**Background**
Contractors who inspect dams, water intakes and fish pens need a small tethered underwater vehicle with a camera and a gripper. It looks at structures and brings up lost tools and lines. They take it from site to site by van and repair it on the quay. We plan 50 a year.

**Goals**
- Work at 100 m in fresh and sea water, sealed to IP68. Housings are proof-tested at 1.5 times that pressure.
- Push ahead with at least 80 N. Hold depth and stay level with a load of 1 kg, weighed in water, in the jaws.
- Look from 60° up to 60° down, with its own light.
- Open the jaws at least 140 mm at the tips, close on a 12 mm rope, and press with 50 N at the tips. Keep hold if power fails.
- Right itself, and rise slowly when power is lost.
- Let a thruster, lamp, camera unit or gripper be swapped on site with hand tools, without opening any other sealed housing.

**Constraints**
- At most 900 × 450 × 350 mm, without the tether, and 25 kg.
- The existing tether brings 380 V DC, 1 kW, earth and one data pair. Its five-pole plug has sockets and screws onto an M16 × 1.5 thread. Its strain member ends in a hook.
- It is hauled in by the tether with up to 400 N, sometimes with the jaws snagged. Whatever lies exposed at bow and stern takes knocks of 200 N.
- Parts and labour: at most €9,000 each.
- The maker is a small machine and plastic-sheet shop with two fitters. All tooling made for this product may cost €4,000 in total.

---

**What the water and the work ask**

At 100 m the water presses with about 10 bar, so every housing has to bear 15. The load cases are a 400 N haul from jaws to tether, a 200 N knock at a jaw tip or a stern propeller guard, and 1 kg held half a metre ahead of the middle.

**A frame that floats**

1. *Open plate frame.* Two HDPE side plates, 15 mm thick, double as skids. A deck and a base plate, 12 mm thick, join them with M6 screws in cross dowels. The alternative is aluminium plate. At 5 mm it weighs 13.5 kg/m², much like 15 mm HDPE at 14.3, but it sinks with 8.5 kg/m² where HDPE floats. It would need a larger float under the 350 mm limit. Routed sheet also needs no tooling beyond drilling jigs.

2. *Lift high, weight low.* The float fills the top: 9.5 litres of 150 kg/m³ PVC foam, which lifts 9.5 × 0.85 = 8.1 kg. The foam crushes at 30 bar, twice the proof pressure. Four stainless bars and two trim weights hang under the base plate. About 1.2 kg of lift should remain in fresh water, to be trimmed in a tank. A float of 8.8 litres would leave only 0.6 kg, and 1 kg in the jaws would then sink the vehicle when power is lost.

**Four thrusters, each complete in itself**

3. *Two ahead, two up.* One vertical thruster could hold depth but not trim. With 9.8 N at the closed tips, 517 mm ahead of the ducts' midpoint, two ducts 305 mm apart need 22 N up in front and 12 N down behind, without counting the vehicle's own lift and righting moment. We expect about 40 N from each. A sideways thruster would add a fifth drive to the cost, so the vehicle turns instead.

4. *Dry motors, direct drive.* A bought frameless motor gives 0.42 N·m at 48 V and 4.4 A. Geared motors would be smaller, but add a gearbox to each of four housings. Four motors take 4 × 4.4 × 48 = 845 W. Lamps (25 W) and the 12 V rail (37 W) bring that to 907 W of the 1 kW. The controller therefore allows the four motors no more than 4 × 4.4 = 17.6 A together. At 19 A the total would be 974 W, for which even a converter of 97% efficiency draws 974 / 0.97 = 1,004 W.

5. *Seals and bearings.* Two PTFE lip seals run on hard-chromed shaft with oil between them. At 15 bar they push with π/4 × (22² − 9.9²) × 1.5 = 455 N on a circlip. Two 6000 bearings carry the shaft. A wave spring preloads them with 115 N, above the roughly 50 N pull of a reversed propeller. A felt wick leads leaked water to the driver board.

6. *Driver inside the thruster.* Drivers in the central can would save four small boards' worth of room outside it, but a burnt one would mean opening the can. Here driver and motor are swapped together.

7. *Propellers in rings.* The lift propellers run in 100 mm ducts through float and deck; the stern ones run in turned acetal nozzles on three struts each. Tips clear by 1.5 mm. Two sizes and two hands make four shapes at 50 a year each. Four moulds would swallow the tooling budget, so they are sintered from PA12 and only the hubs are machined.

**One can, eight cables**

8. *Central can.* A 6061 tube, 130 mm outside and 120 inside, holds converter, control board and modem. At its front saddle groove the wall is thinnest, 3.5 mm: 1.5 × 64 / 3.5 = 27 MPa, where 6061-T6 yields at about 240. The 380 V goes no further than the converter on the rear cap, which sheds its heat to the water.

9. *Current coming back.* Braking rotors feed the 48 V rail, and the converter can't absorb that. A 4.7 Ω resistor is switched in at 54 V and takes 54 / 4.7 = 11.5 A, more than the 9.8 A that four rotors return at most.

10. *Cables.* Eight sheathed cables leave the front cap through compression penetrators and end in underwater plugs. Gripper, thruster, camera and lamp plugs have 3, 4, 5 and 6 contacts, so none fits another kind. The tether lead leaves the rear cap for the stern inlet.

**Seeing up and down**

11. *Tilting camera behind a dome.* A fixed camera would need a very wide lens to cover 60° both ways, and would lose detail. A micro servo tilts a board camera 75° each way about the dome's centre. Even 50 g at 40 mm asks only 0.02 N·m of its continuous 0.06. A hobby servo serves the cost aim, since it stays dry. Two fixed lamps beside the pod light the water ahead; behind flat glass, their light reaches at most 49° from straight ahead in water.

**A grip that stays shut**

12. *Screw and links.* Driving the jaws at their pivot takes 2 × 50 N × 0.119 m = 12 N·m, a large gearbox at the bow. Instead a 28 mm gearmotor turns an 8 × 2 screw, whose nut pushes a 12 mm rod and two pairs of links. At the current limit, 0.8 N·m × 2π / 2 mm at one-third efficiency gives about 840 N. At 100 m water pushes back with 110 N. When the tips meet, the rod moves 19.4 mm per radian, so 730 × 19.4 / (2 × 119) = 59 N reaches each tip, before friction in pins and seals. The load can turn the screw back only if friction in its thread is below 2 / (π × 7) = 0.09. Greased bronze has about that or more, and the 51:1 gearbox adds drag, so the grip should hold without power.

13. *Holding the gripper.* Straps alone would slip as plastic creeps. A steel key, 8 mm wide, sits 5.4 mm deep in solid base plate: 400 / (8 × 5.4) = 9 MPa, against about 25 at yield. A bridge holds the tail down.

14. *Tether end.* A 4 mm stainless angle under the deck carries an M8 eye and the inlet. The 400 N acts 23 mm below the deck: 9.2 N·m, or about 69 MPa if 50 mm of the leg carries it, a third of the steel's yield.

**How it is made**

- Routed: HDPE frame plates, saddles, can straps and lamp clamps; acetal pylons, gripper straps and bridge; the foam float, then skinned and painted.
- Turned, then milled or drilled where needed: housings, caps, noses, shafts, nozzles, struts, pod, lamps and gripper drive. Wet aluminium is hard anodised.
- Laser-cut: duct spiders, cheeks, links, crosshead, modem tray, felt wicks.
- Milled: both jaws.
- Sawn and drilled: stern bracket, pod bar and ballast bars.
- Sintered: propellers, camera yoke and cradle.
- Formed: the acrylic dome.
- Bought: motors, servo, camera, LEDs, converter, modem, bearings, seals, connectors, anode, fasteners. Circuit boards are placed and reflowed.

**Order of assembly and service**

1. Build and close the thrusters, pod, lamps and gripper on the bench.
2. Screw thrusters, saddles, pod, lamps and stern bracket under the deck.
3. Add side plates, then the float from above.
4. Close the can, vacuum-test it, lift it in from below, strap it and plug in its cables.
5. Fit gripper and ballast to the base plate, screw that in, plug in the gripper and trim in a tank.

For service, eight screws free the base plate and four the float, which bares the deck's screws. With plugs pulled and the inlet's nut undone, four more screws let the can drop out with its cables.

**Check against the brief**

The model that follows doesn't yet have the changes named here to gripper and lamps. Both hold up its release, since each mends a missed target.

| Target | Verdict |
|---|---|
| 900 × 450 × 350 mm | Met: 784 × 400 × about 317, over eye, jaws and crown |
| 25 kg | Met: 19.8 kg, estimated |
| 100 m, 1.5 times proof, IP68 | To be tested; flat caps, dome and lamp glass have to be worked out first, as the can's tube is |
| 80 N ahead | To be tested; about 100 N expected |
| Level with 1 kg | To be tested; 22 N needed of about 40 |
| Look 60° up and down, with its own light | Tilt met: 75° each way. View down partly missed: from a little over 50° the gripper's body hides the middle of the picture. The gripper must move back until a sight line at 60° clears it with the jaws open, which costs reach; how far has to be worked out. Shut jaws will still hide the middle. Light missed: it ends about 49° from straight ahead. One lamp must lean up and the other down, by more than 60 − 49 = 11°, and both must hang lower to clear the deck; the angle has to be tried with the lens |
| Jaws open 140 mm | Met: 159 |
| Close on 12 mm rope | Met: about 9 mm is left between the fingers |
| 50 N at the tips | To be tested; 59 N before friction |
| Hold without power | To be tested; friction in screw and gearbox should hold it |
| Right itself, rise slowly | To be tested in the tank, both empty and with 1 kg in the jaws, which leaves 1.2 − 1 = 0.2 kg of lift. When empty, the lift thrusters have 1.2 kg to hold down |
| Swap on site | Met: every unit has its own plug, and hex keys free it |
| 380 V, 1 kW, existing plug | Plug met: M16 × 1.5 inlet with five pins, for 380 V, earth and data. The eye is 20 mm inside; the buyer must tell us the hook's size. Power to be tested: 907 W at the 17.6 A the controller allows the motors, which leaves 1,000 − 907 = 93 W for the converter's loss |
| 400 N haul | To be tested; worked out only for key and bracket, and the eye is rated 140 kg. The jaws' pivot, the gripper's screws and the frame still need their sums |
| 200 N knocks | To be tested on jaws, dome, lamps, nozzles, tether eye and inlet, after the two open points below are settled |
| €9,000; €4,000 tooling | Not costed, and to be priced before release; sheet frame, sintered propellers and the hobby servo serve them |

Still open, and holding up release:
- A knock at the tips may tilt the gripper 5 to 8° on the soft HDPE nose. We must work out whether the nose springs back, or else stiffen it with a metal plate.
- A knock on a nozzle's rim can fall almost wholly on one strut: up to 200 N × 42 mm = 8.4 N·m at its root. In bending alone that puts about 1,400 MPa on the stud's 3.9 mm neck. Unless a sum shows that the strut's shoulder carries it, the stud must be thicker.

Weak spots we accept:
- Play and lean may use 1.1 mm of the lift propellers' 1.5 mm tip gap.
- Sea water adds about 0.5 kg of lift, so the vehicle must be re-trimmed.
- There is no wrist and no sideways thrust.

design.py (build123d, millimetres) builds the pieces and their assembly, and ends with product, the parts list, where each made piece names the folder of its shop programs. Its other words: bodies: what moves as one, the first standing still; joins: how the copies of a body hold; joints: a tree, each at 0 in the pose drawn; stops: copies that meet at the end of a range; loops: pins that close a linkage; couples: gears, screws, belts and cables; cables: drawn only; order: each copy with the way it comes from, and how far; show: about six seconds of the product at work; yearly: how many are made in a year; spec: the ratings, loads, sizes and flows of such a product; drives: what moves each axis; tools: tool points with their payload; balances: it walks, flies, swims or balances. Part 1 of 4:

FILE: design.py
"""Tethered observation ROV: plate frame, foam float, four thrusters, tilting camera, two lamps and a three-finger gripper."""

import math

from build123d import *

# X points forward, Y to port, Z up. Outlines are (x, y) or (x, y, corner radius).
# Turned sections are (diameter, z) or (diameter, z, edge): a positive edge is a chamfer, a negative one a radius.
# Grooves are (from diameter, to diameter, z, width). Threads are (diameter, pitch, from z, to z).

# ---- Fasteners and seals
PITCH = {2: 0.4, 3: 0.5, 4: 0.7, 5: 0.8, 6: 1}
CLEAR = {2: 2.4, 3: 3.4, 4: 4.5, 5: 5.5, 6: 6.6, 8: 9}
CAP_HEAD = {2: 3.8, 3: 5.5, 4: 7, 5: 8.5, 6: 10}
KEY = {2: 1.5, 3: 2.5, 4: 3, 5: 4, 6: 5}
SMALL_KEY = {3: 2, 4: 2.5, 5: 3, 6: 4}
SINK = 2.24  # ISO 10642 head, in thread diameters
SUNK = 0.3  # countersunk heads lie this far under a round face
SLIP, STEP_PLAY = 0.04, 0.15  # a spigot's clearance in its bore, and under the screws
PORT_D, PORT_PITCH = 10, 1  # M10 x 1 for every penetrator
CORD, GLAND_DEPTH, GLAND_WIDTH = 2, 1.5, 2.65  # O-ring cord and its groove
MOUTH_OVER, MOUTH_RAMP = 1.2, 2.2  # under its screw holes a sealing bore is wider than its O-ring, and leads it in at 15 degrees
CABLE_D = 6
TERMINAL_PITCH, LAMP_PITCH, GRIP_PITCH, BRAKE_PITCH = 3.5, 2.5, 3.96, 5.5  # each kind of outlet on the control board has a header of its own family
BLIND_M3 = 6.8  # depth of thread


def place(origin, z_dir=(0, 0, 1), x_dir=None):
    """A place whose z points along z_dir."""
    return Plane(origin=origin, x_dir=x_dir or ((1, 0, 0) if z_dir[0] == 0 else (0, 1, 0)), z_dir=z_dir).location


def round_about(radius, z, count, start=0):
    """Places on a cylinder, looking outward."""
    return [Rot(0, 0, start + 360 * k / count) * place((radius, 0, z), (1, 0, 0), (0, 0, 1)) for k in range(count)]


def polar(radius, angle):
    return radius * math.cos(math.radians(angle)), radius * math.sin(math.radians(angle))


def on_circle(radius, z, count, start=0, way=1):
    """Places on a face at z, looking along way."""
    return [place((*polar(radius, start + 360 * k / count), z), (0, 0, way)) for k in range(count)]


def flip_y(points):
    return [(x, -y, *r) for x, y, *r in points[::-1]]


def flip_x(points):
    return [(-x, y, *r) for x, y, *r in points[::-1]]


UP, DOWN, FORE, AFT, PORT, STARBOARD = (0, 0, 1), (0, 0, -1), (1, 0, 0), (-1, 0, 0), (0, 1, 0), (0, -1, 0)

# ---- Frame
WIDTH, SIDE_T, PLATE_T = 400, 15, 12
INNER = WIDTH / 2 - SIDE_T
BASE_Z, DECK_Z = 43, 220  # undersides
NOSE_X, STERN_X = 286, -262
SIDE_ROUND, PLATE_ROUND = 4, 3
DECK_SCREWS_X = (-248, -83, 82, 237)
BASE_SCREWS_X = (-215, -75, 65, 196)
DOWEL_D, DOWEL_IN = 10, 12  # cross dowels, and their distance from the plate's edge
FRAME_SCREW_L, FRAME_HOLE_DEPTH = 35, 24
SILL_Z, LINTEL_Z, PANEL_Z = 76, 215, 168
SIDE_OUTLINE = [(-220, 0, 12), (190, 0, 14), (284, 92, 20), (284, 267, 25), (225, 286, 200), (60, 294, 2500), (-150, 292, 2000), (-275, 284, 28), (-276, 190, 600), (-248, 40, 40)]
SIDE_WINDOWS = [
    [(-250, 233, 10), (258, 233, 4.5), (245, 254, 25), (190, 264, 300), (20, 270, 2500), (-150, 268, 2000), (-250, 263, 6)],  # hand slot under the top rail
    [(-256, LINTEL_Z, 4.5), (-255, 180, 150), (-235, SILL_Z, 10), (-62, SILL_Z, 6), (17, PANEL_Z, 4.5), (-113, PANEL_Z, 10), (-140, LINTEL_Z, 10)],
    [(-42, SILL_Z, 4.5), (228, SILL_Z, 12), (259, 106, 12), (259, 203, 8), (226, LINTEL_Z, 12), (73, LINTEL_Z, 4.5), (49, 173, 30)],
    [(-122, 212, 3.2), (-103, 183, 3.2), (-94, 192, 3.2), (-101, 212, 3.2)],  # the two ends of the name panel
    [(33, 212, 3.2), (31, 184, 3.2), (44, 184, 3.2), (59, 212, 3.2)],
]
ROUNDED_WINDOWS = 3
DUCTS_X, DUCT_D = (119, -186), 100
NOTCH_X, NOTCH_HALF = 204, 75
DECK_HALF = [(STERN_X, -INNER, 14), (NOSE_X, -INNER, 18), (NOSE_X, -NOTCH_HALF, 14), (NOTCH_X, -NOTCH_HALF, 11)]
DECK_OUTLINE = DECK_HALF + flip_y(DECK_HALF)
DECK_WINDOWS_HALF = [[(-45, -155, 12), (60, -155, 12), (60, -80, 12), (-45, -80, 12)], [(85, -155, 12), (175, -155, 12), (175, -90, 12), (85, -90, 12)],
                     [(-215, -155, 12), (-135, -155, 12), (-135, -90, 12), (-215, -90, 12)]]
DECK_WINDOWS = DECK_WINDOWS_HALF + [flip_y(w) for w in DECK_WINDOWS_HALF]
BASE_HALF = [(STERN_X, -85, 20), (-234, -INNER, 4), (217, -INNER, 4), (NOSE_X, -28, 25)]
BASE_OUTLINE = BASE_HALF + flip_y(BASE_HALF)
RAIL_Y, KEEL_Y, SLOT_HALF = -140, -72, 53
BASE_WINDOWS_HALF = [
    [(-200, RAIL_Y, 5), (-108, RAIL_Y, 5), (-74, KEEL_Y, 5), (-200, KEEL_Y, 60), (-227, -58, 5)],
    [(-78, RAIL_Y, 5), (55, RAIL_Y, 5), (84, KEEL_Y, 5), (-44, KEEL_Y, 5)],
    [(76, RAIL_Y, 5), (203, RAIL_Y, 8), (223, -94, 15), (223, -63, 10), (183, -41, 5), (155, KEEL_Y, 55), (110, KEEL_Y, 5)],
]
BASE_WINDOWS = BASE_WINDOWS_HALF + [flip_y(w) for w in BASE_WINDOWS_HALF]
BASE_SLOTS = [(-12, 175), (-239, -55)]  # from x to x, under the vertical thrusters
PUCK_D, PUCK_H, PUCK_X, PUCK_Y = 38, 16, 167, 165
PUCK_SECTION = [(0, 0), (PUCK_D, 0, 0.5), (PUCK_D, -PUCK_H, 1.5), (0, -PUCK_H)]
PUCK_THREAD = 9.5
BALLAST, BALLAST_PITCH = (100, 30, 20), 80  # bars under the base rails, which leave 1.2 kg of lift in fresh water
BALLAST_XY = [(x, j * 168) for j in (-1, 1) for x in (-15, 90)]  # where it floats level
BRACKET_L, BRACKET_FOOT, BRACKET_H, BRACKET_T = 160, 25, 40, 4  # an angle under the deck's stern carries the tether's eye and inlet
BRACKET_ROW, BRACKET_BOLTS_Y, EYE_DROP, INLET_Y, INLET_D, INLET_PITCH = 15, (-66, -20, 20, 66), 23, -40, 16, 1.5
BRACKET_OUTLINE = [(0, 0), (BRACKET_FOOT, 0), (BRACKET_FOOT, BRACKET_T), (BRACKET_T, BRACKET_T), (BRACKET_T, BRACKET_H), (0, BRACKET_H)]
BRACKET_HOLES = [place((y, BRACKET_ROW, 0), DOWN) for y in BRACKET_BOLTS_Y]
EYE_HOLE, INLET_HOLE = (place((y, 0, EYE_DROP), STARBOARD) for y in (0, INLET_Y))
EYE_M, EYE_PITCH, EYE_SHANK, EYE_COLLAR, EYE_RING = 8, 1.25, 20, (20, 6), (20, 36)  # the eye is that of DIN 580, on a shank that is long enough for a lock nut
M6_WASHER, M8_WASHER = (6.4, 12, 1.6), (8.4, 16, 1.6)

# ---- Float
FLOAT_Z = DECK_Z + PLATE_T
FLOAT_CROWN = [(STERN_X - 4, 69), (-186, 78), (-60, 84), (50, 84), (140, 79), (204, 73), (250, 64), (NOSE_X + 4, 52)]  # heights on the centreline
FLOAT_H, FLOAT_CAMBER, FLOAT_EDGE, DUCT_FLARE = max(z for _, z in FLOAT_CROWN), 1200, 8, 12
FLOAT_SKIN, FLOAT_PLAY = 0.5, 1  # the foam is cut back by its glass skin and paint in the ducts and beside the side plates
FLOAT_BORE = DUCT_D + 2 * FLOAT_SKIN
FLOAT_HALF = [(x, max(y, FLOAT_SKIN + FLOAT_PLAY - INNER), r) for x, y, r in DECK_HALF]
FLOAT_OUTLINE = FLOAT_HALF + flip_y(FLOAT_HALF)
FLOAT_SCREWS, FLOAT_HOLE = [(x, y) for x in (-243, 200) for y in (-100, 100)], 8  # the screws only hold it down
FLOAT_PIN_D, FLOAT_PIN_L, FLOAT_PIN_IN, FLOAT_PIN_HOLE, FLOAT_SLOT_L = 8, 30, 20, 8.1, 11
# Three dowels centre the float. Their slots in the deck point at the spot midway between the ducts, about which the HDPE then swells and shrinks
FLOAT_PINS = [(187, 0, 0), *((sum(DUCTS_X) / 2, j * 174, 90) for j in (-1, 1))]  # x, y, way of the slot
INSERT_D, INSERT_L = 14, 25
HOLLOW_HALF = [(-120, -72, 13), (-215, -72, 13), (-215, -165, 13), (170, -165, 13), (170, -72, 13), (53, -72, 13)]  # floods, and brings the float to 9.5 litres
HOLLOW_OUTLINE, HOLLOW_H, VENT_W = HOLLOW_HALF + flip_y(HOLLOW_HALF), 32, 24

# ---- Thruster: z runs from the cap's outer face to the propeller
BODY_D, CHAMBER_D, STATOR_D = 56, 43, 50
CAP_T, CAP_END, LUG_END, LUG_X = 5, 13.5, 28, -6
WEB_Z, REAR_BEARING_Z, STACK_Z, STACK_L, NOSE_Z, HOUSING_END, NECK_END = 108, 112, 130, 14, 152, 170, 220
BEARING_6000 = (10, 26, 8, 15.1)  # bore, outside, width, inner ring
SHAFT_D, SEAL_D, SEAL_W = 10, 22, 7
JOURNAL_D, SEAT_D = SHAFT_D + 0.005, BEARING_6000[1] + 0.01  # k5 and H7: the inner rings are pressed on, the outer ones slide
TRACK_D = SHAFT_D - 0.1  # under its hard chrome; the front bearing passes the seals' track without touching it
WAVE = (18.8, 25.6, 0.4, 1.5)  # wave spring ahead of the front bearing, which also holds the shaft against the pull of a reversed propeller: bore, outside, strip, fitted height
WAVE_GAP = 10  # degrees: the ring is split at a crest
SEAL_Z = HOUSING_END + BEARING_6000[2] + WAVE[3]
SEAL_GROOVE = (SEAL_D, 23, SEAL_Z + 1.5, 1.1)  # DIN 472 22 x 1: it takes the 450 N that 15 bar put on the seals
SEAL_SEAT, LANTERN_L, LANTERN_HOLE = SEAL_GROOVE[2] + 1, 6, 2.5  # the lantern ring keeps an oil chamber open between the seals
LANTERN_Z = SEAL_SEAT + SEAL_W
LANTERN_SECTION = [(18, 0), (SEAL_D - 0.2, 0, 0.3), (SEAL_D - 0.2, LANTERN_L, 0.3), (18, LANTERN_L)]
LANTERN_HOLES = round_about(SEAL_D / 2, LANTERN_L / 2, 2)
OIL_GROOVE = (SEAL_D, 23.6, LANTERN_Z + 0.5, LANTERN_L - 1)  # the outer seal passes the fill hole without touching it
SEAL_FLOOR = LANTERN_Z + LANTERN_L + SEAL_W + 0.3
ROTOR_BORE, ROTOR_D, ROTOR_OVER, HUB_BORE = 26, 33.8, 2, 13
HUB_END = STACK_Z + STACK_L + ROTOR_OVER + 3
NECK_D, PROP_Z, PROP_L, PROP_BORE, SHAFT_END = 30, 223, 18, 8, 254
PIN_D, PIN_L, PIN_Z = 2.5, 14, 226
DRIVE_WASHER_D, DRIVE_WASHER_T, PROP_WASHER = 22, 2, (5.3, 15, 1.2)  # the nylon hub lies between these two washers
LEDGE_Z, PROP_SEAT_D = PROP_Z - DRIVE_WASHER_T, PROP_BORE - 0.02
PROP_NIP = 0.04  # the nut draws its washer home on the shaft's second shoulder, and so nips the hub by no more than this: 600 N, 5 MPa
STUD_Z = PROP_Z + PROP_L - PROP_NIP
DRIVE_WASHER_SECTION = [(PROP_BORE, LEDGE_Z), (DRIVE_WASHER_D, LEDGE_Z), (DRIVE_WASHER_D, PROP_Z, 0.4), (PROP_BORE, PROP_Z)]
NOSE_MOUTH, NOSE_MOUTH_Z, CONE_START, CONE_END = STATOR_D + MOUTH_OVER, HOUSING_END - 8.5, 176, 202
HOUSING_SECTION = [(CHAMBER_D, CAP_T, 0.6), (BODY_D, CAP_T, 0.4), (BODY_D, HOUSING_END, 0.4), (NOSE_MOUTH, HOUSING_END, 0.4), (NOSE_MOUTH, NOSE_MOUTH_Z), (STATOR_D, NOSE_MOUTH_Z - MOUTH_RAMP), (STATOR_D, STACK_Z), (STATOR_D - 2, STACK_Z),
                   (STATOR_D - 2, REAR_BEARING_Z + 8), (SEAT_D, REAR_BEARING_Z + 8, 0.5), (SEAT_D, REAR_BEARING_Z), (21, REAR_BEARING_Z), (21, WEB_Z), (CHAMBER_D, WEB_Z)]
CONNECTOR_Z, CONNECTOR_SEAT, CONNECTOR_FACE = 24, 26.5, 18
LEAD_HOLE_D, LEAD_HOLE_R = 6.5, 17.8
LEAD_HOLE = Pos(LEAD_HOLE_R, 0, REAR_BEARING_Z + 8)
CONNECTOR_LEAN = 45  # the stern thrusters lie with their connectors this far from straight down
DRAIN_D, DRAIN_R = 3, 19.5  # water that passes the seals runs through the web to the wick, whichever side lies low
DRAINS = [Pos(*polar(DRAIN_R, j * CONNECTOR_LEAN), REAR_BEARING_Z + 8) for j in (-1, 1)]
CAP_SCREWS, CAP_THREAD, LUG_THREAD = on_circle(24.75, CAP_T, 4, 45, -1), 8, 7.2
CAP_HOLES = [p * Pos(0, 0, CAP_T) for p in CAP_SCREWS]
NOSE_SCREW_Z, RADIAL_THREAD = 164.5, 6.7
NOSE_SCREWS = round_about(BODY_D / 2, NOSE_SCREW_Z, 4, 45)
NOSE_TAPS = round_about((NOSE_MOUTH - STEP_PLAY) / 2, NOSE_SCREW_Z, 4, 45)
NOSE_SECTION = [(28, NOSE_Z, 0.5), (STATOR_D - SLIP, NOSE_Z, 0.8), (STATOR_D - SLIP, NOSE_MOUTH_Z - 0.6), (NOSE_MOUTH - STEP_PLAY, NOSE_MOUTH_Z), (NOSE_MOUTH - STEP_PLAY, HOUSING_END), (BODY_D, HOUSING_END, 0.4),
                (BODY_D, CONE_START, -8), (NECK_D, CONE_END, -8), (NECK_D, NECK_END, 1.5),
                (SHAFT_D + 1, NECK_END), (SHAFT_D + 1, SEAL_FLOOR), (SEAL_D, SEAL_FLOOR), (SEAL_D, SEAL_Z, 0.5), (SEAT_D, SEAL_Z), (SEAT_D, HOUSING_END, 0.5), (28, HOUSING_END)]
OIL_SCREW_Z, OIL_HOLE_L = 195, 8.5  # square to the cone
OIL_SCREW = place(((NECK_D + (BODY_D - NECK_D) * (CONE_END - OIL_SCREW_Z) / (CONE_END - CONE_START)) / 2, 0, OIL_SCREW_Z), (CONE_END - CONE_START, 0, (BODY_D - NECK_D) / 2))
NOSE_GROOVE = (STATOR_D, STATOR_D - 2 * GLAND_DEPTH, NOSE_Z + 3, GLAND_WIDTH)
STRUT_Z, STRUT_D, STRUT_M, STRUT_STUD, STRUT_START = 209.5, 8, 5, 8, 15
STRUT_TAPS = round_about(NECK_D / 2, STRUT_Z, 3, STRUT_START)
CAP_SECTION = [(0, 0), (BODY_D, 0, 0.4), (BODY_D, CAP_T, 0.3), (CHAMBER_D - SLIP, CAP_T), (CHAMBER_D - SLIP, CAP_END - 0.8), (CHAMBER_D - 2, CAP_END), (CHAMBER_D - 2, LUG_END, 0.5), (0, LUG_END)]
CAP_GROOVE = (CHAMBER_D, CHAMBER_D - 2 * GLAND_DEPTH, CAP_T + 2.5, GLAND_WIDTH)
DRIVER = (88, 39, 1.6)
DRIVER_Z, DRIVER_HOLES = 60, [(-38, -10), (-38, 10)]
DRIVER_IN, DRIVER_OUT = (-27, 0), (39, 0)  # the headers for the cable's plug and the motor's
DRIVER_PLACE = place((LUG_X, 0, DRIVER_Z), (1, 0, 0), (0, 0, 1))
LUG_TAPS = [DRIVER_PLACE * Pos(x, y) for x, y in DRIVER_HOLES]
WICK_T, WICK_NIP = 5, 0.3  # felt on the cap is the floor of an upright thruster and reaches the low side of a lying one; it presses on the driver's leak pads
HUB_SEAT_D = HUB_BORE + 0.04
SHAFT_SECTION = [(0, REAR_BEARING_Z), (JOURNAL_D, REAR_BEARING_Z, 0.5), (JOURNAL_D, REAR_BEARING_Z + 8), (HUB_SEAT_D, REAR_BEARING_Z + 8, 0.5), (HUB_SEAT_D, HUB_END), (14.5, HUB_END), (14.5, HOUSING_END),
                 (JOURNAL_D, HOUSING_END), (JOURNAL_D, SEAL_Z - 1), (TRACK_D, SEAL_Z), (TRACK_D, LEDGE_Z, 0.5), (PROP_SEAT_D, LEDGE_Z), (PROP_SEAT_D, STUD_Z, 0.3), (5, STUD_Z), (5, SHAFT_END, 0.5), (0, SHAFT_END)]
SHAFT_RELIEF = (5, 3.8, STUD_Z, 1.6)
LEDGE_RELIEF = (PROP_BORE, PROP_BORE - 0.4, LEDGE_Z, 0.8)  # lets the drive washer lie flat on the shoulder
SHAFT_THREAD = (5, PITCH[5], SHAFT_END, STUD_Z + 1.6)
HUB_SECTION = [(HUB_BORE, STACK_Z - ROTOR_OVER, 0.5), (ROTOR_BORE - 0.04, STACK_Z - ROTOR_OVER, 0.4), (ROTOR_BORE - 0.04, HUB_END - 3), (29, HUB_END - 3), (29, HUB_END, 0.4), (HUB_BORE, HUB_END, 0.4)]
TIP_GAP, PROP_PITCH, BLADES, BLADE_Z = 1.5, 58, 3, 231.5
BLADE_ROWS = [(0.16, 16, 5.6), (0.4, 23, 4.4), (0.65, 29, 3.1), (0.87, 27, 2.2), (1.02, 12, 1.5)]  # part of the radius, chord, thickness
PROP_HUB = [(0, PROP_Z), (26, PROP_Z, 0.5), (26, PROP_Z + 6, -20), (19, PROP_Z + PROP_L, -1), (0, PROP_Z + PROP_L)]
NOZZLE_D, NOZZLE_BORE, NOZZLE_LAND, NOZZLE_Z, NOZZLE_L = 123, 111, 114, 203, 42
NOZZLE_SECTION = [(NOZZLE_D, NOZZLE_Z, -1.5), (NOZZLE_D, NOZZLE_Z + 17, -80), (NOZZLE_D - 7, NOZZLE_Z + NOZZLE_L, -1), (NOZZLE_BORE, NOZZLE_Z + NOZZLE_L, -1), (NOZZLE_BORE, NOZZLE_Z + 21, -30),
                  (NOZZLE_LAND, NOZZLE_Z + 11, -10), (NOZZLE_LAND, NOZZLE_Z, -2.5)]
NOZZLE_SCREWS = round_about(NOZZLE_D / 2, STRUT_Z, 3, STRUT_START)
STRUT_L = (NOZZLE_LAND - NECK_D) / 2 - 0.15
STRUT_SECTION = [(0, -STRUT_STUD), (STRUT_M, -STRUT_STUD, 0.5), (STRUT_M, 0), (STRUT_D, 0), (STRUT_D, STRUT_L, 0.4), (0, STRUT_L)]
STRUT_RELIEF = (STRUT_M, 3.9, -1.3, 1.3)
STRUT_THREAD = (STRUT_M, PITCH[STRUT_M], -STRUT_STUD, -1.3)
TOMMY_D, TOMMY_HOLE = 3, place((STRUT_D / 2, 0, STRUT_L - 14), FORE)  # for the bar that tightens it
STERN_DRIVE_X, STERN_DRIVE_Y, STERN_DRIVE_Z, LIFT_DRIVE_Z = 15, 120, 140, 50

# ---- Thruster mounts
PYLON_X, PYLON_L, PYLON_HALF, PYLON_CAP_R, PYLON_CAP_H, SPLIT = -106, 36, 43, 33, 12, 0.5
PYLON_H, PYLON_FOOT_T = DECK_Z - STERN_DRIVE_Z, 16
PYLON_SIDE = [(PYLON_HALF, SPLIT), (PYLON_HALF, 26, 5), (9, 40, 9), (9, PYLON_H - PYLON_FOOT_T, 5), (30, PYLON_H - PYLON_FOOT_T, 4), (30, PYLON_H)]
PYLON_OUTLINE = PYLON_SIDE + flip_x(PYLON_SIDE)
PYLON_BOLTS = [(u, w) for u in (-37.5, 37.5) for w in (8, PYLON_L - 8)]
PYLON_FEET = [(u, PYLON_L / 2) for u in (-20, 20)]
SPIDER_T, SPIDER_R, SPIDER_ARM, SPIDER_REACH, SPIDER_SWEEP, SPIDER_PAD = 20, 35, 10, 63, 12, 8
SPIDER_LUG, SPIDER_LUG_HALF, SPIDER_SLIT, SPIDER_PINCH, SPIDER_FILLET = 50, 11, 6.5, 43, 3.5
STANDOFF_L = 40  # the spider hangs this far under the duct's mouth, which stays open round the thruster
SPIGOT_D, SPIGOT_L, SPIGOT_SEAT, SPIGOT_LEAD, STANDOFF_THREAD = 10, 4, 4.5, 0.5, 18.5  # a spigot at each end of a post dowels the spider to the deck
STANDOFF_END = [(0, -SPIGOT_L), (SPIGOT_D - 0.03, -SPIGOT_L, 0.4), (SPIGOT_D - 0.03, 0), (2 * SPIDER_PAD, 0, 0.4)]
STANDOFF_SECTION = STANDOFF_END + [(d, STANDOFF_L - z, *edge) for d, z, *edge in STANDOFF_END[::-1]]
SPIDER_PADS = [(SPIDER_SWEEP, j * SPIDER_REACH) for j in (-1, 1)]  # swept toward the can, clear of the nozzles

# ---- Electronics can: a cap's z runs inward from its outer face
CAN_D, CAN_BORE, CAN_SEAT, CAN_L, CAN_X, CAN_Z = 130, 120, 121, 150, -115, 150
LID_FLANGE, LID_PLATE, LID_L, LID_RECESS, LID_SCREW_Z = 8, 11, 33.5, 97, 13.5
CAN_SEAT_L, CAN_MOUTH, CAN_MOUTH_L = LID_L - LID_FLANGE + 2, 122.6, 9  # the O-rings, 122.2 across, pass the screw holes without touching them
CAN_END = [(CAN_BORE, CAN_SEAT_L + 1), (CAN_SEAT, CAN_SEAT_L), (CAN_SEAT, CAN_MOUTH_L + 3), (CAN_MOUTH, CAN_MOUTH_L), (CAN_MOUTH, 0, 0.4), (CAN_D, 0, 0.4)]
CAN_SECTION = CAN_END + [(d, CAN_L - z, *edge) for d, z, *edge in CAN_END[::-1]]
CAN_SCREWS = [p for z in (LID_SCREW_Z - LID_FLANGE, CAN_L - LID_SCREW_Z + LID_FLANGE) for p in round_about(CAN_D / 2, z, 4, 45)]
LID_STEP_D, LID_STEP_Z = CAN_MOUTH - STEP_PLAY, LID_FLANGE + CAN_MOUTH_L
LID_SECTION = [(0, 0), (CAN_D, 0, 1.5), (CAN_D, LID_FLANGE, 0.4), (LID_STEP_D, LID_FLANGE), (LID_STEP_D, LID_STEP_Z), (CAN_SEAT - 2 * SLIP, LID_STEP_Z + 0.8), (CAN_SEAT - 2 * SLIP, LID_L, 1),
               (LID_RECESS, LID_L, 0.5), (LID_RECESS, LID_PLATE), (0, LID_PLATE)]
LID_CORD, LID_RING = 3, 116
LID_GROOVES = [(CAN_SEAT, LID_RING + 0.2, z, 4) for z in (21, 27)]
LID_TAPS = round_about(LID_STEP_D / 2, LID_SCREW_Z, 4, 45)
LID_THREAD = 7.7
PRY_D, PRY_W, PRY_DEPTH = 20, 2, 3.4  # two slots in each flange, for screwdrivers that lever the cap out
PRY_SLOTS = [(i * (CAN_D / 2 - PRY_DEPTH + PRY_D / 2), 0) for i in (-1, 1)]
PORT_R, PILLAR_R, PILLAR_L, SHORT_PILLAR_L = 42, 26, 40, 20
FRONT_PORTS = on_circle(PORT_R, 0, 8, 22.5, -1)
PILLAR_TAPS = on_circle(PILLAR_R, LID_PLATE, 4, 45)
REAR_PORT_R = 40
TETHER_PORT, SENSOR_PORT, VENT_PORT = (place((*polar(REAR_PORT_R, a), 0), DOWN) for a in (180, 270, 0))
ANODE_D, ANODE_H, ANODE_FLOOR, ANODE_TAP = 30, 12, 5, place((0, 0, 0), DOWN)
BRICK, BRICK_HOLES = (58, 61, 13), (48.3, 50.8)  # half brick
BRICK_TAPS = [Pos(i * BRICK_HOLES[0] / 2, j * BRICK_HOLES[1] / 2, LID_PLATE) for i in (-1, 1) for j in (-1, 1)]
EARTH_TAP, TAG_T = Pos(0, REAR_PORT_R, LID_PLATE), 0.8
CONTROL_D, BOARD_T, TRAY_T = 110, 1.6, 3
CONTROL_FEED, CONTROL_DATA, CONTROL_SENSE = (0, -8), (-8, 8), (8, 8)  # wires that come from behind
FEED_PITCH, FEED_HOLE, FEED_PIN = 7.2, 4.5, 3.5  # XT60
FEED_SHELL, FEED_WALL, FEED_DEPTH, FEED_CORE = (15.6, 8.2, 16), 0.8, 8, 3.5
FEED_PINS, FEED_END = [(i * FEED_PITCH / 2, 0) for i in (-1, 1)], 2 * FEED_SHELL[2]
CONTROL_BRAKE = (0, -35)  # the header for the brake resistor
RESISTOR, RESISTOR_FOOT, RESISTOR_TAGS = (27, 14, 14), (28, 2.3), 49  # body, width and thickness over the feet, length over the tags
RESISTOR_HOLES = [(i * 18.3 / 2, i * 19.8 / 2) for i in (-1, 1)]
RESISTOR_TAPS = [Pos(x, y, LID_PLATE) for x, y in RESISTOR_HOLES]
TRAY_D, TRAY_WAY_D, TRAY_WAY = 100, 36, (0, 3)
MODEM, MODEM_HOLES, MODEM_Y = (44, 20, 16), 52, -33
MODEM_TAPS = [(i * MODEM_HOLES / 2, MODEM_Y) for i in (-1, 1)]
SADDLE_X, SADDLE_T, SADDLE_HALF, SADDLE_BOLT, SADDLE_FOOT, STRAP_R, STRAP_EAR = (-68, 8), 15, 84, 76, 55, 75, 30
SADDLE_H, SADDLE_BORE = DECK_Z - CAN_Z, CAN_D - 2
CAN_GROOVES = [(CAN_D + 1, SADDLE_BORE, x - CAN_X - 0.3, SADDLE_T + 0.6) for x in SADDLE_X]  # so that the can can't slide when its straps creep
SADDLE_SIDE = [(SADDLE_HALF, SPLIT), (SADDLE_HALF, 30, 10), (68, SADDLE_H)]
SADDLE_OUTLINE = SADDLE_SIDE + flip_x(SADDLE_SIDE)

# ---- Camera pod: z runs forward from its back
POD_X, POD_Z, POD_D, POD_BORE, POD_BACK, POD_FACE, RING_END = 205, 223, 138, 102, 10, 21, 36
DOME_R, DOME_T, DOME_Z, DOME_FLANGE_D, DOME_FLANGE_T = 55, 5, 43, 119, 3.5  # the flange is faced on both sides
DOME_DRAFT = 1.1  # 3 degrees on the skirt
DOME_ROOT = DOME_R + DOME_DRAFT - 0.1
SKIRT_BORE, SKIRT_Z = 134, 7
POD_SECTION = [(0, 0), (114, 0, 0.5), (114, 2.5), (122, 2.5), (SKIRT_BORE - 0.2, SKIRT_Z - 0.5), (SKIRT_BORE - 0.2, POD_FACE, 0.5), (POD_BORE, POD_FACE, 0.5), (POD_BORE, POD_BACK), (0, POD_BACK)]
RING_SECTION = [(DOME_FLANGE_D + 0.4, POD_FACE, 0.4), (SKIRT_BORE, POD_FACE), (SKIRT_BORE, SKIRT_Z, 0.4), (POD_D, SKIRT_Z, 1), (POD_D, 29), (116, RING_END), (2 * DOME_R + 3, RING_END, 0.4), (2 * DOME_R + 3, POD_FACE + DOME_FLANGE_T, 0.5),
                (DOME_FLANGE_D + 0.4, POD_FACE + DOME_FLANGE_T)]
RING_SCREW_R, RING_SEAT, RING_CBORE = 63.5, 26.5, 6
RING_TAPS = on_circle(RING_SCREW_R, POD_FACE, 6)
DOME_RING = 110  # O-ring bore
POD_WAY = (27, -35)
POD_PORT = place((*POD_WAY, 0), DOWN)
POD_BAR, POD_BAR_PITCH, POD_BAR_FEET = (90, 20, 20), 36, 70
POD_TAPS = [place((i * POD_BAR_PITCH / 2, DECK_Z - POD_BAR[1] / 2 - POD_Z, 0), DOWN) for i in (-1, 1)]
# Yoke and cradle lie about the tilt axis, x forward.
TILT_NOW, TILT_MOST = 25, 75
YOKE_BACK, YOKE_T, YOKE_HALF, YOKE_NOSE, YOKE_SCREW = POD_BACK - DOME_Z, 4, 10, 12.5, (-6, 15)
YOKE_TAPS = [Pos(YOKE_SCREW[0], i * YOKE_SCREW[1], POD_BACK) for i in (-1, 1)]
SERVO, SERVO_UP, SERVO_AXIS, SERVO_EARS, SERVO_EAR_T, SERVO_HOLES, SERVO_TOP = (22.8, 12.2, 22.7), 6.8, 6.1, 32.3, 2.5, (-19.2, 8.6), 15
SERVO_MID = SERVO_AXIS - SERVO[0] / 2
HORN_D, HORN_T, HORN_HOLES = 18, 3.5, 6.5
CRADLE_IN, CRADLE_T, CRADLE_X, CRADLE_H, CRADLE_PLATE = YOKE_T + SERVO_TOP, 3, 24, 42, 2.5
CAMERA, CAMERA_HOLES, CAMERA_X, CAMERA_DROP, LENS_D, LENS_END = 34, 28, 17, 8, 14, 40
BUSH_D, BUSH_L = 6, 3.8
BUSH_SECTION = [(2.4, 0), (BUSH_D - 0.05, 0, 0.2), (BUSH_D - 0.05, BUSH_L), (9.5, BUSH_L), (9.5, BUSH_L + 1), (2.4, BUSH_L + 1)]

# ---- Lamps: z runs forward from the body's rear face
LAMP_X, LAMP_Y, LAMP_Z, LAMP_D, LAMP_HEAD_D, LAMP_L = 215, 131, 199, 28, 40, 72
LAMP_COLLAR, LAMP_JOINT, GLASS_Z, GLASS_D, GLASS_T, LED_D, LED_Z = 37, 43, 64, 26, 4, 16, 61.5
LAMP_WAY, LAMP_WAY_END, LAMP_PORT_THREAD = PORT_D - PORT_PITCH, 45, 11
LAMP_SECTION = [(0, LAMP_WAY_END), (LAMP_WAY, LAMP_WAY_END), (LAMP_WAY, 0), (LAMP_D, 0, 1), (LAMP_D, LAMP_COLLAR), (33, LAMP_COLLAR, 0.4), (33, LAMP_JOINT), (LAMP_D, LAMP_JOINT), (LAMP_D, 54), (GLASS_D, 55),
                (GLASS_D, GLASS_Z), (LED_D + 1, GLASS_Z), (LED_D + 1, LED_Z), (0, LED_Z)]  # solid behind the LED
LAMP_RING, LAMP_CORD, LAMP_GLAND = 19, 1.5, 1.15
LAMP_GROOVE = (LAMP_RING, LAMP_RING + 4, GLASS_Z - LAMP_GLAND, LAMP_GLAND)  # the glass lies on the lands beside it, whatever its thickness
LED_NOTCH_R, LED_WAY_D, LED_WAY_L, LED_WAY_LEAN, LED_BOARD_T = 6.5, 3, 21, 10, 1  # the leads come up through two notches in the LED's board
LED_WAYS = [Rot(0, 0, turn) * Pos(LED_NOTCH_R, 0, LED_Z) * Rot(0, LED_WAY_LEAN, 0) for turn in (0, 180)]
BEZEL_D, CUSHION_T = 22, 0.5
HEAD_Z, LIP_Z = LAMP_JOINT + 0.6, GLASS_Z + GLASS_T + CUSHION_T  # the head stops on the cushion, short of the collar
LAMP_RELIEF = (LAMP_D, GLASS_D + 0.4, LAMP_JOINT, 2)
LAMP_THREAD = (LAMP_D, 1, 54, LAMP_JOINT + 2)
HEAD_SECTION = [(LAMP_D, HEAD_Z), (34, HEAD_Z, 0.4), (34, 48, -20), (LAMP_HEAD_D - 2, 66), (LAMP_HEAD_D, 67), (LAMP_HEAD_D, LAMP_L, 1), (BEZEL_D, LAMP_L, 0.6), (BEZEL_D, LIP_Z), (GLASS_D + 0.4, LIP_Z), (GLASS_D + 0.4, 58), (LAMP_D, 58)]
HEAD_RELIEF = (LAMP_D - 1, LAMP_D + 0.4, 56, 2)
HEAD_THREAD = (LAMP_D, 1, HEAD_Z, 56)
FLUTES, FLUTE_D, FLUTE_R = 24, 3, 20.8
LAMP_CLAMP_X, LAMP_CLAMP_T, LAMP_CLAMP_R, LAMP_CLAMP_HALF, LAMP_CLAMP_EAR, LAMP_CLAMP_BOLT, LAMP_CLAMP_SLIT = 238, 12, 19, 24, 13, 19.5, 3.2

# ---- Jaws: drawn with their tips together, about their pivot, the finger along x on the +y side
PIVOT_X, PIVOT_D, POST_X, POST_D = 364, 6, 343, 7
JAW_OPEN, JAW_CROSS = 42, 7  # when shut the fingers cross, and leave 9 between their bellies
CHEEK_T, JAW_ROOM = 4, 15
FORK_T, FORK_ROOT_T, FORK_GAP, FINGER_GAP = 24, JAW_ROOM - 0.2, 7.4, 10
ROOT_T, HUB_T, FINGER_T, LINK_T, CROSS_T = 12, 7, 7, 2, 3
EAR_T = CROSS_T - 0.2
EAR_R, EAR_ANGLE, LINK_L, LINK_W, LINK_PIN, CROSS_HALF = 21, 80, 36, 9, 4, 9  # linkage
PIN_RUNS, PIN_PRESSED = LINK_PIN + 0.03, LINK_PIN - 0.02  # reamed holes
EAR, FORK_PIN_L = polar(EAR_R, EAR_ANGLE), 14
LINK_FACE = CROSS_T / 2 + 0.05 + LINK_T
LINK_PIN_GRIP, LINK_PIN_L = 7.4, 9.5  # from the head to the clip's groove, and to the end
BITE_START, BITE_TOP, TIP = (33, 5.5), (76, 14), (119, 0)  # the roots stand back, so that they clear each other when the fingers cross
JAW_OUTLINE = [(-10, -11, 10), (8, -11, 10), (19, -1, 15), (*BITE_START, 20), (52, 10.5, 70), (*BITE_TOP, 70), (100, 9.5, 70), (*TIP, 0.6), (121, 3, 1), (101, 20.5, 90), (72, 32, 90), (42, 33, 80), (22, 27, 30), (-2, 27, 5.5), (-2, 14, 3.5), (-10, 9, 6)]
JAW_WINDOW = [(23, 8.5, 3.2), (53, 19, 3.2), (52, 27, 3.2), (23, 21.5, 3.2)]
TOOTH_D, TOOTH_DEPTH, TOOTH_PITCH, TEETH, TEETH_FROM = 3, 0.7, 4, 17, 50
FORK_END, FINGER_START, RAMP_START, RAMP_L, RAMP_R = 33, 68, 60, 7, 4
EAR_RELIEF = [(-15, 9.5), (11, 9.5, 6.5), (11, 34), (-15, 34)]  # for the links
HUB_RELIEF = [(-15, -15), (40, -15), (40, 3), (9, 12.5, 6.5), (-15, 12.5)]  # for the forked jaw
FORK_RELIEF = [(-15, -15), (26, -15), (26, -5), (1, 33), (-15, 33)]  # for the cheeks
BOLT_HEAD_D, BOLT_HEAD_H, BOLT_GRIP, BOLT_KEY, BOLT_SOCKET = 11, 1.5, JAW_ROOM + 2 * CHEEK_T, 2, 2.5
BOLT_BOSS_D, BOLT_TOP = 7, 3.5
BOLT_SHOULDER = -BOLT_GRIP - 0.2  # the nut seats here, and so can't draw the cheeks onto the jaws
BOLT_END = BOLT_SHOULDER - 9
BOLT_HEAD = [(0, BOLT_TOP), (BOLT_BOSS_D, BOLT_TOP, 0.4), (BOLT_BOSS_D, BOLT_HEAD_H), (BOLT_HEAD_D, BOLT_HEAD_H, 0.4), (BOLT_HEAD_D, 0), (PIVOT_D - 0.04, 0)]
BOLT_SECTION = [*BOLT_HEAD, (PIVOT_D - 0.04, BOLT_SHOULDER), (4, BOLT_SHOULDER), (4, BOLT_END, 0.4), (0, BOLT_END)]
BOLT_RELIEF = (4, 3, BOLT_SHOULDER - 1.3, 1.3)
BOLT_THREAD = (4, PITCH[4], BOLT_END, BOLT_SHOULDER - 1.3)
POST_SECTION = [(4, 0), (POST_D, 0, 0.3), (POST_D, JAW_ROOM, 0.3), (4, JAW_ROOM)]


def crosshead_x(opening):
    """Where the crosshead's pins lie when each jaw stands open by that angle."""
    x, y = polar(EAR_R, EAR_ANGLE + opening)
    return PIVOT_X + x - math.sqrt(LINK_L**2 - (y - CROSS_HALF) ** 2)


CROSS_X, STROKE = crosshead_x(JAW_OPEN), round(crosshead_x(-JAW_CROSS) - crosshead_x(JAW_OPEN), 1)

# ---- Gripper drive: z runs forward from the head's shoulder
GRIP_X, GRIP_Z, TUBE_D, TUBE_BORE, TUBE_L = 275, 28, 36, 30, 192
GRIP_DROP = BASE_Z - GRIP_Z
CHANNEL = [(170, -12), (NOSE_X + 5, -12), (NOSE_X + 5, 12), (170, 12)]  # under the base plate, for the tube
TUBE_KEY, TUBE_KEY_Z, TUBE_KEY_IN = (40, 8, 7), -35, 1.6  # DIN 6885: between the straps, it keys the tube to the base plate against rolling and pulling out
KEYWAY_PLAY, KEYWAY_DEPTH = 0.1, TUBE_D / 2 - TUBE_KEY_IN + TUBE_KEY[2] - GRIP_DROP + 0.2
TUBE_KEY_SEAT = place((TUBE_D / 2 - TUBE_KEY_IN, 0, TUBE_KEY_Z), FORE, UP)
NUT_D, NUT_Z, NUT_L, NUT_THREAD_L, ROD_D, SCREW_D, LEAD = 18, -50.5, 20, 10, 12, 8, 2
BUFFER_BORE, BUFFER_T = 12.6, 3  # the nut ends each stroke on one
THRUST_BEARING, THRUST_WASHER = (12, 21, 5), 1.5  # bore, outside, height; one on each side of the screw's collar
COLLAR_D, COLLAR_T, END_PLAY = 19, 3, 0.1
THRUST_Z = NUT_Z - BUFFER_T
COLLAR_Z = THRUST_Z - END_PLAY - THRUST_BEARING[2] - COLLAR_T
MOUNT_END = COLLAR_Z - THRUST_BEARING[2]
MOTOR_Z, MOTOR_D, MOTOR_PCD, MOTOR_BOSS = MOUNT_END - 16, 28, 22, 16
PALM_D, PALM_L, PALM_COLLAR, PALM_STEP, PRONG_GAP = 42, 27, 4, 15, 18.4
TUBE_MOUTH, TUBE_MOUTH_L, PLUG_L, PLUG_HEAD = TUBE_BORE + MOUTH_OVER, 8, 16, 13
TUBE_SECTION = [(TUBE_MOUTH, -TUBE_L, 0.4), (TUBE_D, -TUBE_L, 0.3), (TUBE_D, 0, 0.3), (TUBE_MOUTH, 0, 0.4), (TUBE_MOUTH, -TUBE_MOUTH_L), (TUBE_BORE, -TUBE_MOUTH_L - MOUTH_RAMP), (TUBE_BORE, MOTOR_Z), (MOTOR_D + 0.5, MOTOR_Z),
                (MOTOR_D + 0.5, PLUG_L + 2 - TUBE_L), (TUBE_BORE, PLUG_L + 1 - TUBE_L), (TUBE_BORE, TUBE_MOUTH_L + MOUTH_RAMP - TUBE_L), (TUBE_MOUTH, TUBE_MOUTH_L - TUBE_L)]
TUBE_SCREW_IN, TUBE_STEP_D = 5, TUBE_MOUTH - STEP_PLAY
TUBE_SCREWS = [p for z in (-TUBE_SCREW_IN, TUBE_SCREW_IN - TUBE_L) for p in round_about(TUBE_D / 2, z, 4, 45)]
PALM_TAPS = round_about(TUBE_STEP_D / 2, -TUBE_SCREW_IN, 4, 45)
PLUG_TAPS = round_about(TUBE_STEP_D / 2, TUBE_SCREW_IN - TUBE_L, 4, 45)
WIPER_D, WIPER_W, ROD_STOP, THRUST_SEAT = 18, 4, NUT_Z + NUT_L + STROKE + BUFFER_T, THRUST_BEARING[1] + 0.1
PALM_SECTION = [(THRUST_SEAT, MOUNT_END, 0.3), (TUBE_BORE - SLIP, MOUNT_END, 0.5), (TUBE_BORE - SLIP, -TUBE_MOUTH_L - 0.6), (TUBE_STEP_D, -TUBE_MOUTH_L), (TUBE_STEP_D, 0), (TUBE_D, 0, 0.3), (TUBE_D, PALM_COLLAR),
                (PALM_D, PALM_COLLAR + 3), (PALM_D, PALM_L, 1.5), (WIPER_D, PALM_L), (WIPER_D, PALM_STEP - WIPER_W), (ROD_D, PALM_STEP - WIPER_W), (ROD_D, ROD_STOP), (NUT_D, ROD_STOP), (NUT_D, THRUST_Z, 0.3), (THRUST_SEAT, THRUST_Z)]
PALM_GROOVE = (TUBE_BORE, TUBE_BORE - 2 * GLAND_DEPTH, -13.7, GLAND_WIDTH)
ROD_GROOVES = [(ROD_D, 15.4, z, GLAND_WIDTH) for z in (-2, 2.8)]  # 14 percent squeeze, as the rod slides
GREASE_SCREW = place((GRIP_DROP, 0, 8.8), FORE)
CHEEK_SCREW_Z, CHEEK_SCREW_Y = 20.5, 13
CHEEK_TAPS = [place((JAW_ROOM / 2, j * CHEEK_SCREW_Y, CHEEK_SCREW_Z), FORE) for j in (-1, 1)]
PLUG_Z, PLUG_THREAD_L = -TUBE_L - PLUG_HEAD, 11
PLUG_SECTION = [(PORT_D - PORT_PITCH, PLUG_Z), (TUBE_D, PLUG_Z, 1), (TUBE_D, -TUBE_L, 0.3), (TUBE_STEP_D, -TUBE_L), (TUBE_STEP_D, TUBE_MOUTH_L - TUBE_L), (TUBE_BORE - SLIP, TUBE_MOUTH_L + 0.6 - TUBE_L),
                (TUBE_BORE - SLIP, PLUG_L - TUBE_L, 0.6), (PORT_D - PORT_PITCH, PLUG_L - TUBE_L)]
PLUG_GROOVE = (TUBE_BORE, TUBE_BORE - 2 * GLAND_DEPTH, 11 - TUBE_L, GLAND_WIDTH)
MOUNT_SECTION = [(MOTOR_BOSS + 0.1, MOTOR_Z, 0.3), (TUBE_BORE - SLIP, MOTOR_Z, 0.2), (TUBE_BORE - SLIP, MOUNT_END, 0.3), (13, MOUNT_END, 0.3), (13, MOTOR_Z + 2.5), (MOTOR_BOSS + 0.1, MOTOR_Z + 2.5)]

MOUNT_FLOOR, MOUNT_CBORE, MOUNT_PIN_R, MOUNT_PIN_L = 5.5, 6, 13, 8
SET_SCREWS_Z = (MOTOR_Z + 7.5, MOTOR_Z + 12.5)  # both on the shaft's flat
MOUNT_PINS, PALM_PINS = (on_circle(MOUNT_PIN_R, MOUNT_END, 2, 90, way) for way in (1, -1))
MOTOR_SCREWS = on_circle(MOTOR_PCD / 2, MOTOR_Z + MOUNT_FLOOR, 4, 45)
SOCKET_Z, SCREW_END, SCREW_JOURNAL = NUT_Z + NUT_THREAD_L, -22, THRUST_BEARING[0] - 0.03
SCREW_SECTION = [(6.02, MOTOR_Z + 4), (SCREW_JOURNAL, MOTOR_Z + 4, 0.3), (SCREW_JOURNAL, COLLAR_Z), (COLLAR_D, COLLAR_Z, 0.2), (COLLAR_D, COLLAR_Z + COLLAR_T, 0.2), (SCREW_JOURNAL, COLLAR_Z + COLLAR_T), (SCREW_JOURNAL, THRUST_Z, 0.3),
                 (SCREW_D, THRUST_Z), (SCREW_D, SCREW_END, 1), (0, SCREW_END), (0, MOUNT_END + 1.5), (6.02, MOUNT_END + 1.5)]
SCREW_RELIEF = (SCREW_D, 5.4, THRUST_Z, 3)
SCREW_THREAD = (SCREW_D, LEAD, SCREW_END, THRUST_Z + 3)
ROD_M, ROD_PITCH, ROD_NECK = 11, 0.75, 2  # this thread passes inside the rod's O-rings, whose bore is 11.4, and a cone then spreads them
NUT_SECTION = [(SCREW_D, NUT_Z), (NUT_D - 0.06, NUT_Z, 0.4), (NUT_D - 0.06, NUT_Z + NUT_L, 0.6), (ROD_M, NUT_Z + NUT_L), (ROD_M, SOCKET_Z), (SCREW_D, SOCKET_Z)]
NUT_RELIEF = (ROD_M - ROD_PITCH, ROD_M + 0.4, SOCKET_Z, ROD_NECK)
KEY_Z, KEY_D, KEY_L, KEY_IN = NUT_Z + NUT_THREAD_L / 2, 3, 10, 4.5
KEY_OVERRUN = 2  # the key only keeps the nut from turning, and never meets its slot's ends
ROD_END, ROD_SLOT, ROD_BORE, ROD_CONE_Z = 38, 8, 8.6, NUT_Z + NUT_L
ROD_SECTION = [(ROD_BORE, SOCKET_Z), (ROD_M, SOCKET_Z, 0.5), (ROD_M, ROD_CONE_Z), (ROD_D - 0.05, ROD_CONE_Z + 2), (ROD_D - 0.05, ROD_END, 0.6), (0, ROD_END), (0, SCREW_END + 2), (ROD_BORE, SCREW_END + 2)]
ROD_RELIEF = (ROD_M, 10, ROD_CONE_Z - ROD_NECK, ROD_NECK)
ROD_THREAD = (ROD_M, ROD_PITCH, SOCKET_Z, ROD_CONE_Z - ROD_NECK)
ROD_PIN_Z, ROD_PIN_D = ROD_END - ROD_SLOT / 2, 3
CROSS_TAIL, CROSS_END = GRIP_X + ROD_END - ROD_SLOT - CROSS_X, CROSS_HALF + 5
CROSS_SIDE = [(CROSS_TAIL, -5), (-LINK_W / 2, -5, 1.5), (-LINK_W / 2, -CROSS_END, 4), (LINK_W / 2, -CROSS_END, 4), (LINK_W / 2, -5, 1.5), (1.5, -2, 2)]  # notched for the cheeks' post
CROSS_OUTLINE = CROSS_SIDE + flip_y(CROSS_SIDE)
CROSS_HOLES = [(0, -CROSS_HALF), (0, CROSS_HALF)]
CROSS_PIN = (GRIP_X + ROD_PIN_Z - CROSS_X, 0)
CHEEK_HALF = [(GRIP_X + PALM_STEP, -21, 6), (325, -26, 70), (372, -16, 6)]
CHEEK_OUTLINE = [(x - PIVOT_X, y, r) for x, y, r in CHEEK_HALF + flip_y(CHEEK_HALF)]
CHEEK_HOLES = [(GRIP_X + CHEEK_SCREW_Z - PIVOT_X, j * CHEEK_SCREW_Y) for j in (-1, 1)] + [(POST_X - PIVOT_X, 0)]
GRIP_STRAP_X, GRIP_STRAP_T, GRIP_STRAP_BOLT, GRIP_STRAP_HALF, GRIP_STRAP_R = (234, 271), 12, 28, 35, 22.5
BRIDGE_X = GRIP_X - TUBE_L - GRIP_STRAP_T / 2  # a bridge between the keel strips holds the gripper's tail down
BRIDGE_R, BRIDGE_HALF, BRIDGE_BOLT, BRIDGE_EAR, BRIDGE_THREAD = 24, 69, 62.5, 13, 8.1

# ---- Where the deck and the base plate carry things
DECK_POSTS = [(x + i * u, v) for x, i in zip(DUCTS_X, (-1, 1)) for u, v in SPIDER_PADS]
DECK_SUNK_M6 = (DECK_POSTS + [(PYLON_X + w, j * STERN_DRIVE_Y + u) for j in (-1, 1) for u, w in PYLON_FEET]
                + [(x + SADDLE_T / 2, j * SADDLE_FOOT) for x in SADDLE_X for j in (-1, 1)] + [(POD_X - POD_BAR[2] / 2 - 2, j * POD_BAR_FEET / 2) for j in (-1, 1)])
DECK_BRACKET_M6 = [(STERN_X + BRACKET_ROW, y) for y in BRACKET_BOLTS_Y]
DECK_TAPS_M4 = [(LAMP_CLAMP_X + LAMP_CLAMP_T / 2, j * LAMP_Y + i * LAMP_CLAMP_BOLT) for j in (-1, 1) for i in (-1, 1)]
NOSE_SCREWS_XY = [(x, j * GRIP_STRAP_BOLT) for x in GRIP_STRAP_X for j in (-1, 1)]
BRIDGE_TAPS = [place((BRIDGE_X, j * BRIDGE_BOLT, 0), DOWN) for j in (-1, 1)]
PUCKS_XY = [(PUCK_X, j * PUCK_Y) for j in (-1, 1)]
BASE_SUNK_M6 = [(x + i * BALLAST_PITCH / 2, y) for x, y in BALLAST_XY for i in (-1, 1)]


def dowel_points(xs):
    return [(x, j * (INNER - DOWEL_IN)) for j in (-1, 1) for x in xs]


def edge_holes(xs):
    return [place((x, j * INNER, PLATE_T / 2), (0, j, 0)) for j in (-1, 1) for x in xs]


SIDE_SCREWS = [(x, DECK_Z + PLATE_T / 2) for x in DECK_SCREWS_X] + [(x, BASE_Z + PLATE_T / 2) for x in BASE_SCREWS_X]


# ================================================================ Sketches and hole tools
def outline(points, plane=Plane.XY):
    """A sketch through the points, with their corners rounded."""
    with BuildSketch(plane) as sketch:
        with BuildLine():
            Polyline(*[p[:2] for p in points], close=True)
        make_face()
        for x, y, *radius in points:
            if radius:
                fillet(sketch.vertices().sort_by_distance((x, y, 0))[0], radius[0])
    return sketch.sketch


def half_section(points):
    """The sketch that a turned piece is revolved from."""
    with BuildSketch(Plane.XZ) as sketch:
        with BuildLine():
            Polyline(*[(p[0] / 2, p[1]) for p in points], close=True)
        make_face()
        for d, z, *edge in points:
            if edge:
                corner = sketch.vertices().sort_by_distance((d / 2, z, 0))[0]
                chamfer(corner, edge[0]) if edge[0] > 0 else fillet(corner, -edge[0])
    return sketch.sketch


def groove_section(groove):
    d0, d1, z, width = groove
    return half_section([(d0, z), (d1, z), (d1, z + width), (d0, z + width)])


def turned(section, *grooves):
    with BuildPart() as piece:
        revolve(half_section(section), Axis.Z)
        for groove in grooves:
            revolve(groove_section(groove), Axis.Z, mode=Mode.SUBTRACT)
    return piece.part


def point_of(d):
    """Length of a 118 degree drill point."""
    return d / 2 / math.tan(math.radians(59))


def pilot_depth(m, depth):
    return depth + 2 * PITCH[m]


def drilled(d, depth):
    """A blind hole under z = 0."""
    return turned([(0, 1), (d, 1), (d, -depth), (0, -depth - point_of(d))])


def tapped(m, depth):
    """A blind tapped hole under z = 0, with its pilot."""
    core, end = m - PITCH[m], pilot_depth(m, depth)
    return turned([(0, 1), (m, 1), (m, -depth), (core, -depth), (core, -end), (0, -end - point_of(core))])


def countersunk(m, depth, under=0, d=None):
    """A countersunk clearance hole under z = 0."""
    top, d = SINK * m + 2 * under, d or CLEAR[m]
    return turned([(0, 1), (top + 2, 1), (d, (d - top) / 2), (d, -depth), (0, -depth)])


def plain(d, depth):
    return turned([(0, 1), (d, 1), (d, -depth), (0, -depth)])


def spigot_seat():
    """A post's counterbore under z = 0, with its lead-in."""
    return turned([(0, 1), (SPIGOT_D + 2 * SPIGOT_LEAD + 2, 1), (SPIGOT_D, -SPIGOT_LEAD), (SPIGOT_D, -SPIGOT_SEAT), (0, -SPIGOT_SEAT)])


def key_outline(frame=Location(), play=0):
    """The gripper's key, seen from above."""
    with BuildSketch(Plane(frame)) as sketch:
        SlotOverall(TUBE_KEY[0] + play, TUBE_KEY[1] + play)
    return sketch.sketch


# ================================================================ Frame and float
def side_plate(face):
    """face: 1 or -1, the face that takes the screw heads."""
    with BuildPart() as plate:
        extrude(outline(SIDE_OUTLINE), SIDE_T, UP)
        for window in SIDE_WINDOWS[:ROUNDED_WINDOWS]:
            extrude(outline(window), SIDE_T, UP, mode=Mode.SUBTRACT)
        rims = plate.edges().group_by(Axis.Z)
        fillet(rims[0] + rims[-1], SIDE_ROUND)
        for window in SIDE_WINDOWS[ROUNDED_WINDOWS:]:
            extrude(outline(window), SIDE_T, UP, mode=Mode.SUBTRACT)
        with Locations(*[place((x, y, SIDE_T * (face > 0)), (0, 0, face)) for x, y in SIDE_SCREWS]):
            add(countersunk(6, SIDE_T), mode=Mode.SUBTRACT)
    return plate.part


def make_starboard_plate():
    return side_plate(1)


def make_port_plate():
    return side_plate(-1)


def float_slots():
    with BuildSketch() as slots:
        for x, y, turn in FLOAT_PINS:
            with Locations((x, y)):
                SlotOverall(FLOAT_SLOT_L, FLOAT_PIN_HOLE, turn)
    return slots.sketch


def make_deck():
    with BuildPart() as deck:
        extrude(outline(DECK_OUTLINE), PLATE_T, UP)
        with Locations(*[(x, 0) for x in DUCTS_X]):
            Hole(DUCT_D / 2)
        fillet(deck.edges().group_by(Axis.Z)[0], PLATE_ROUND)
        for window in DECK_WINDOWS:
            extrude(outline(window), PLATE_T, UP, mode=Mode.SUBTRACT)
        with Locations(*dowel_points(DECK_SCREWS_X)):
            Hole(DOWEL_D / 2 + 0.1)
        with Locations(*edge_holes(DECK_SCREWS_X)):
            add(drilled(CLEAR[6], FRAME_HOLE_DEPTH), mode=Mode.SUBTRACT)
        with Locations(*[(x, y, PLATE_T) for x, y in DECK_SUNK_M6 + DECK_BRACKET_M6]):
            add(countersunk(6, PLATE_T), mode=Mode.SUBTRACT)
        with Locations(*[place((x, y, 0), DOWN) for x, y in DECK_POSTS]):
            add(spigot_seat(), mode=Mode.SUBTRACT)
        with Locations(*FLOAT_SCREWS):
            Hole(FLOAT_HOLE / 2)
        extrude(float_slots(), PLATE_T, UP, mode=Mode.SUBTRACT)
        with Locations(*DECK_TAPS_M4):
            Hole(4 / 2)
    return deck.part


def base_slots():
    with BuildSketch() as slots:
        for x0, x1 in BASE_SLOTS:
            with Locations(((x0 + x1) / 2, 0)):
                SlotOverall(x1 - x0, 2 * SLOT_HALF)
    return slots.sketch


def base_keyway():
    return key_outline(Pos(GRIP_X + TUBE_KEY_Z, 0), KEYWAY_PLAY)
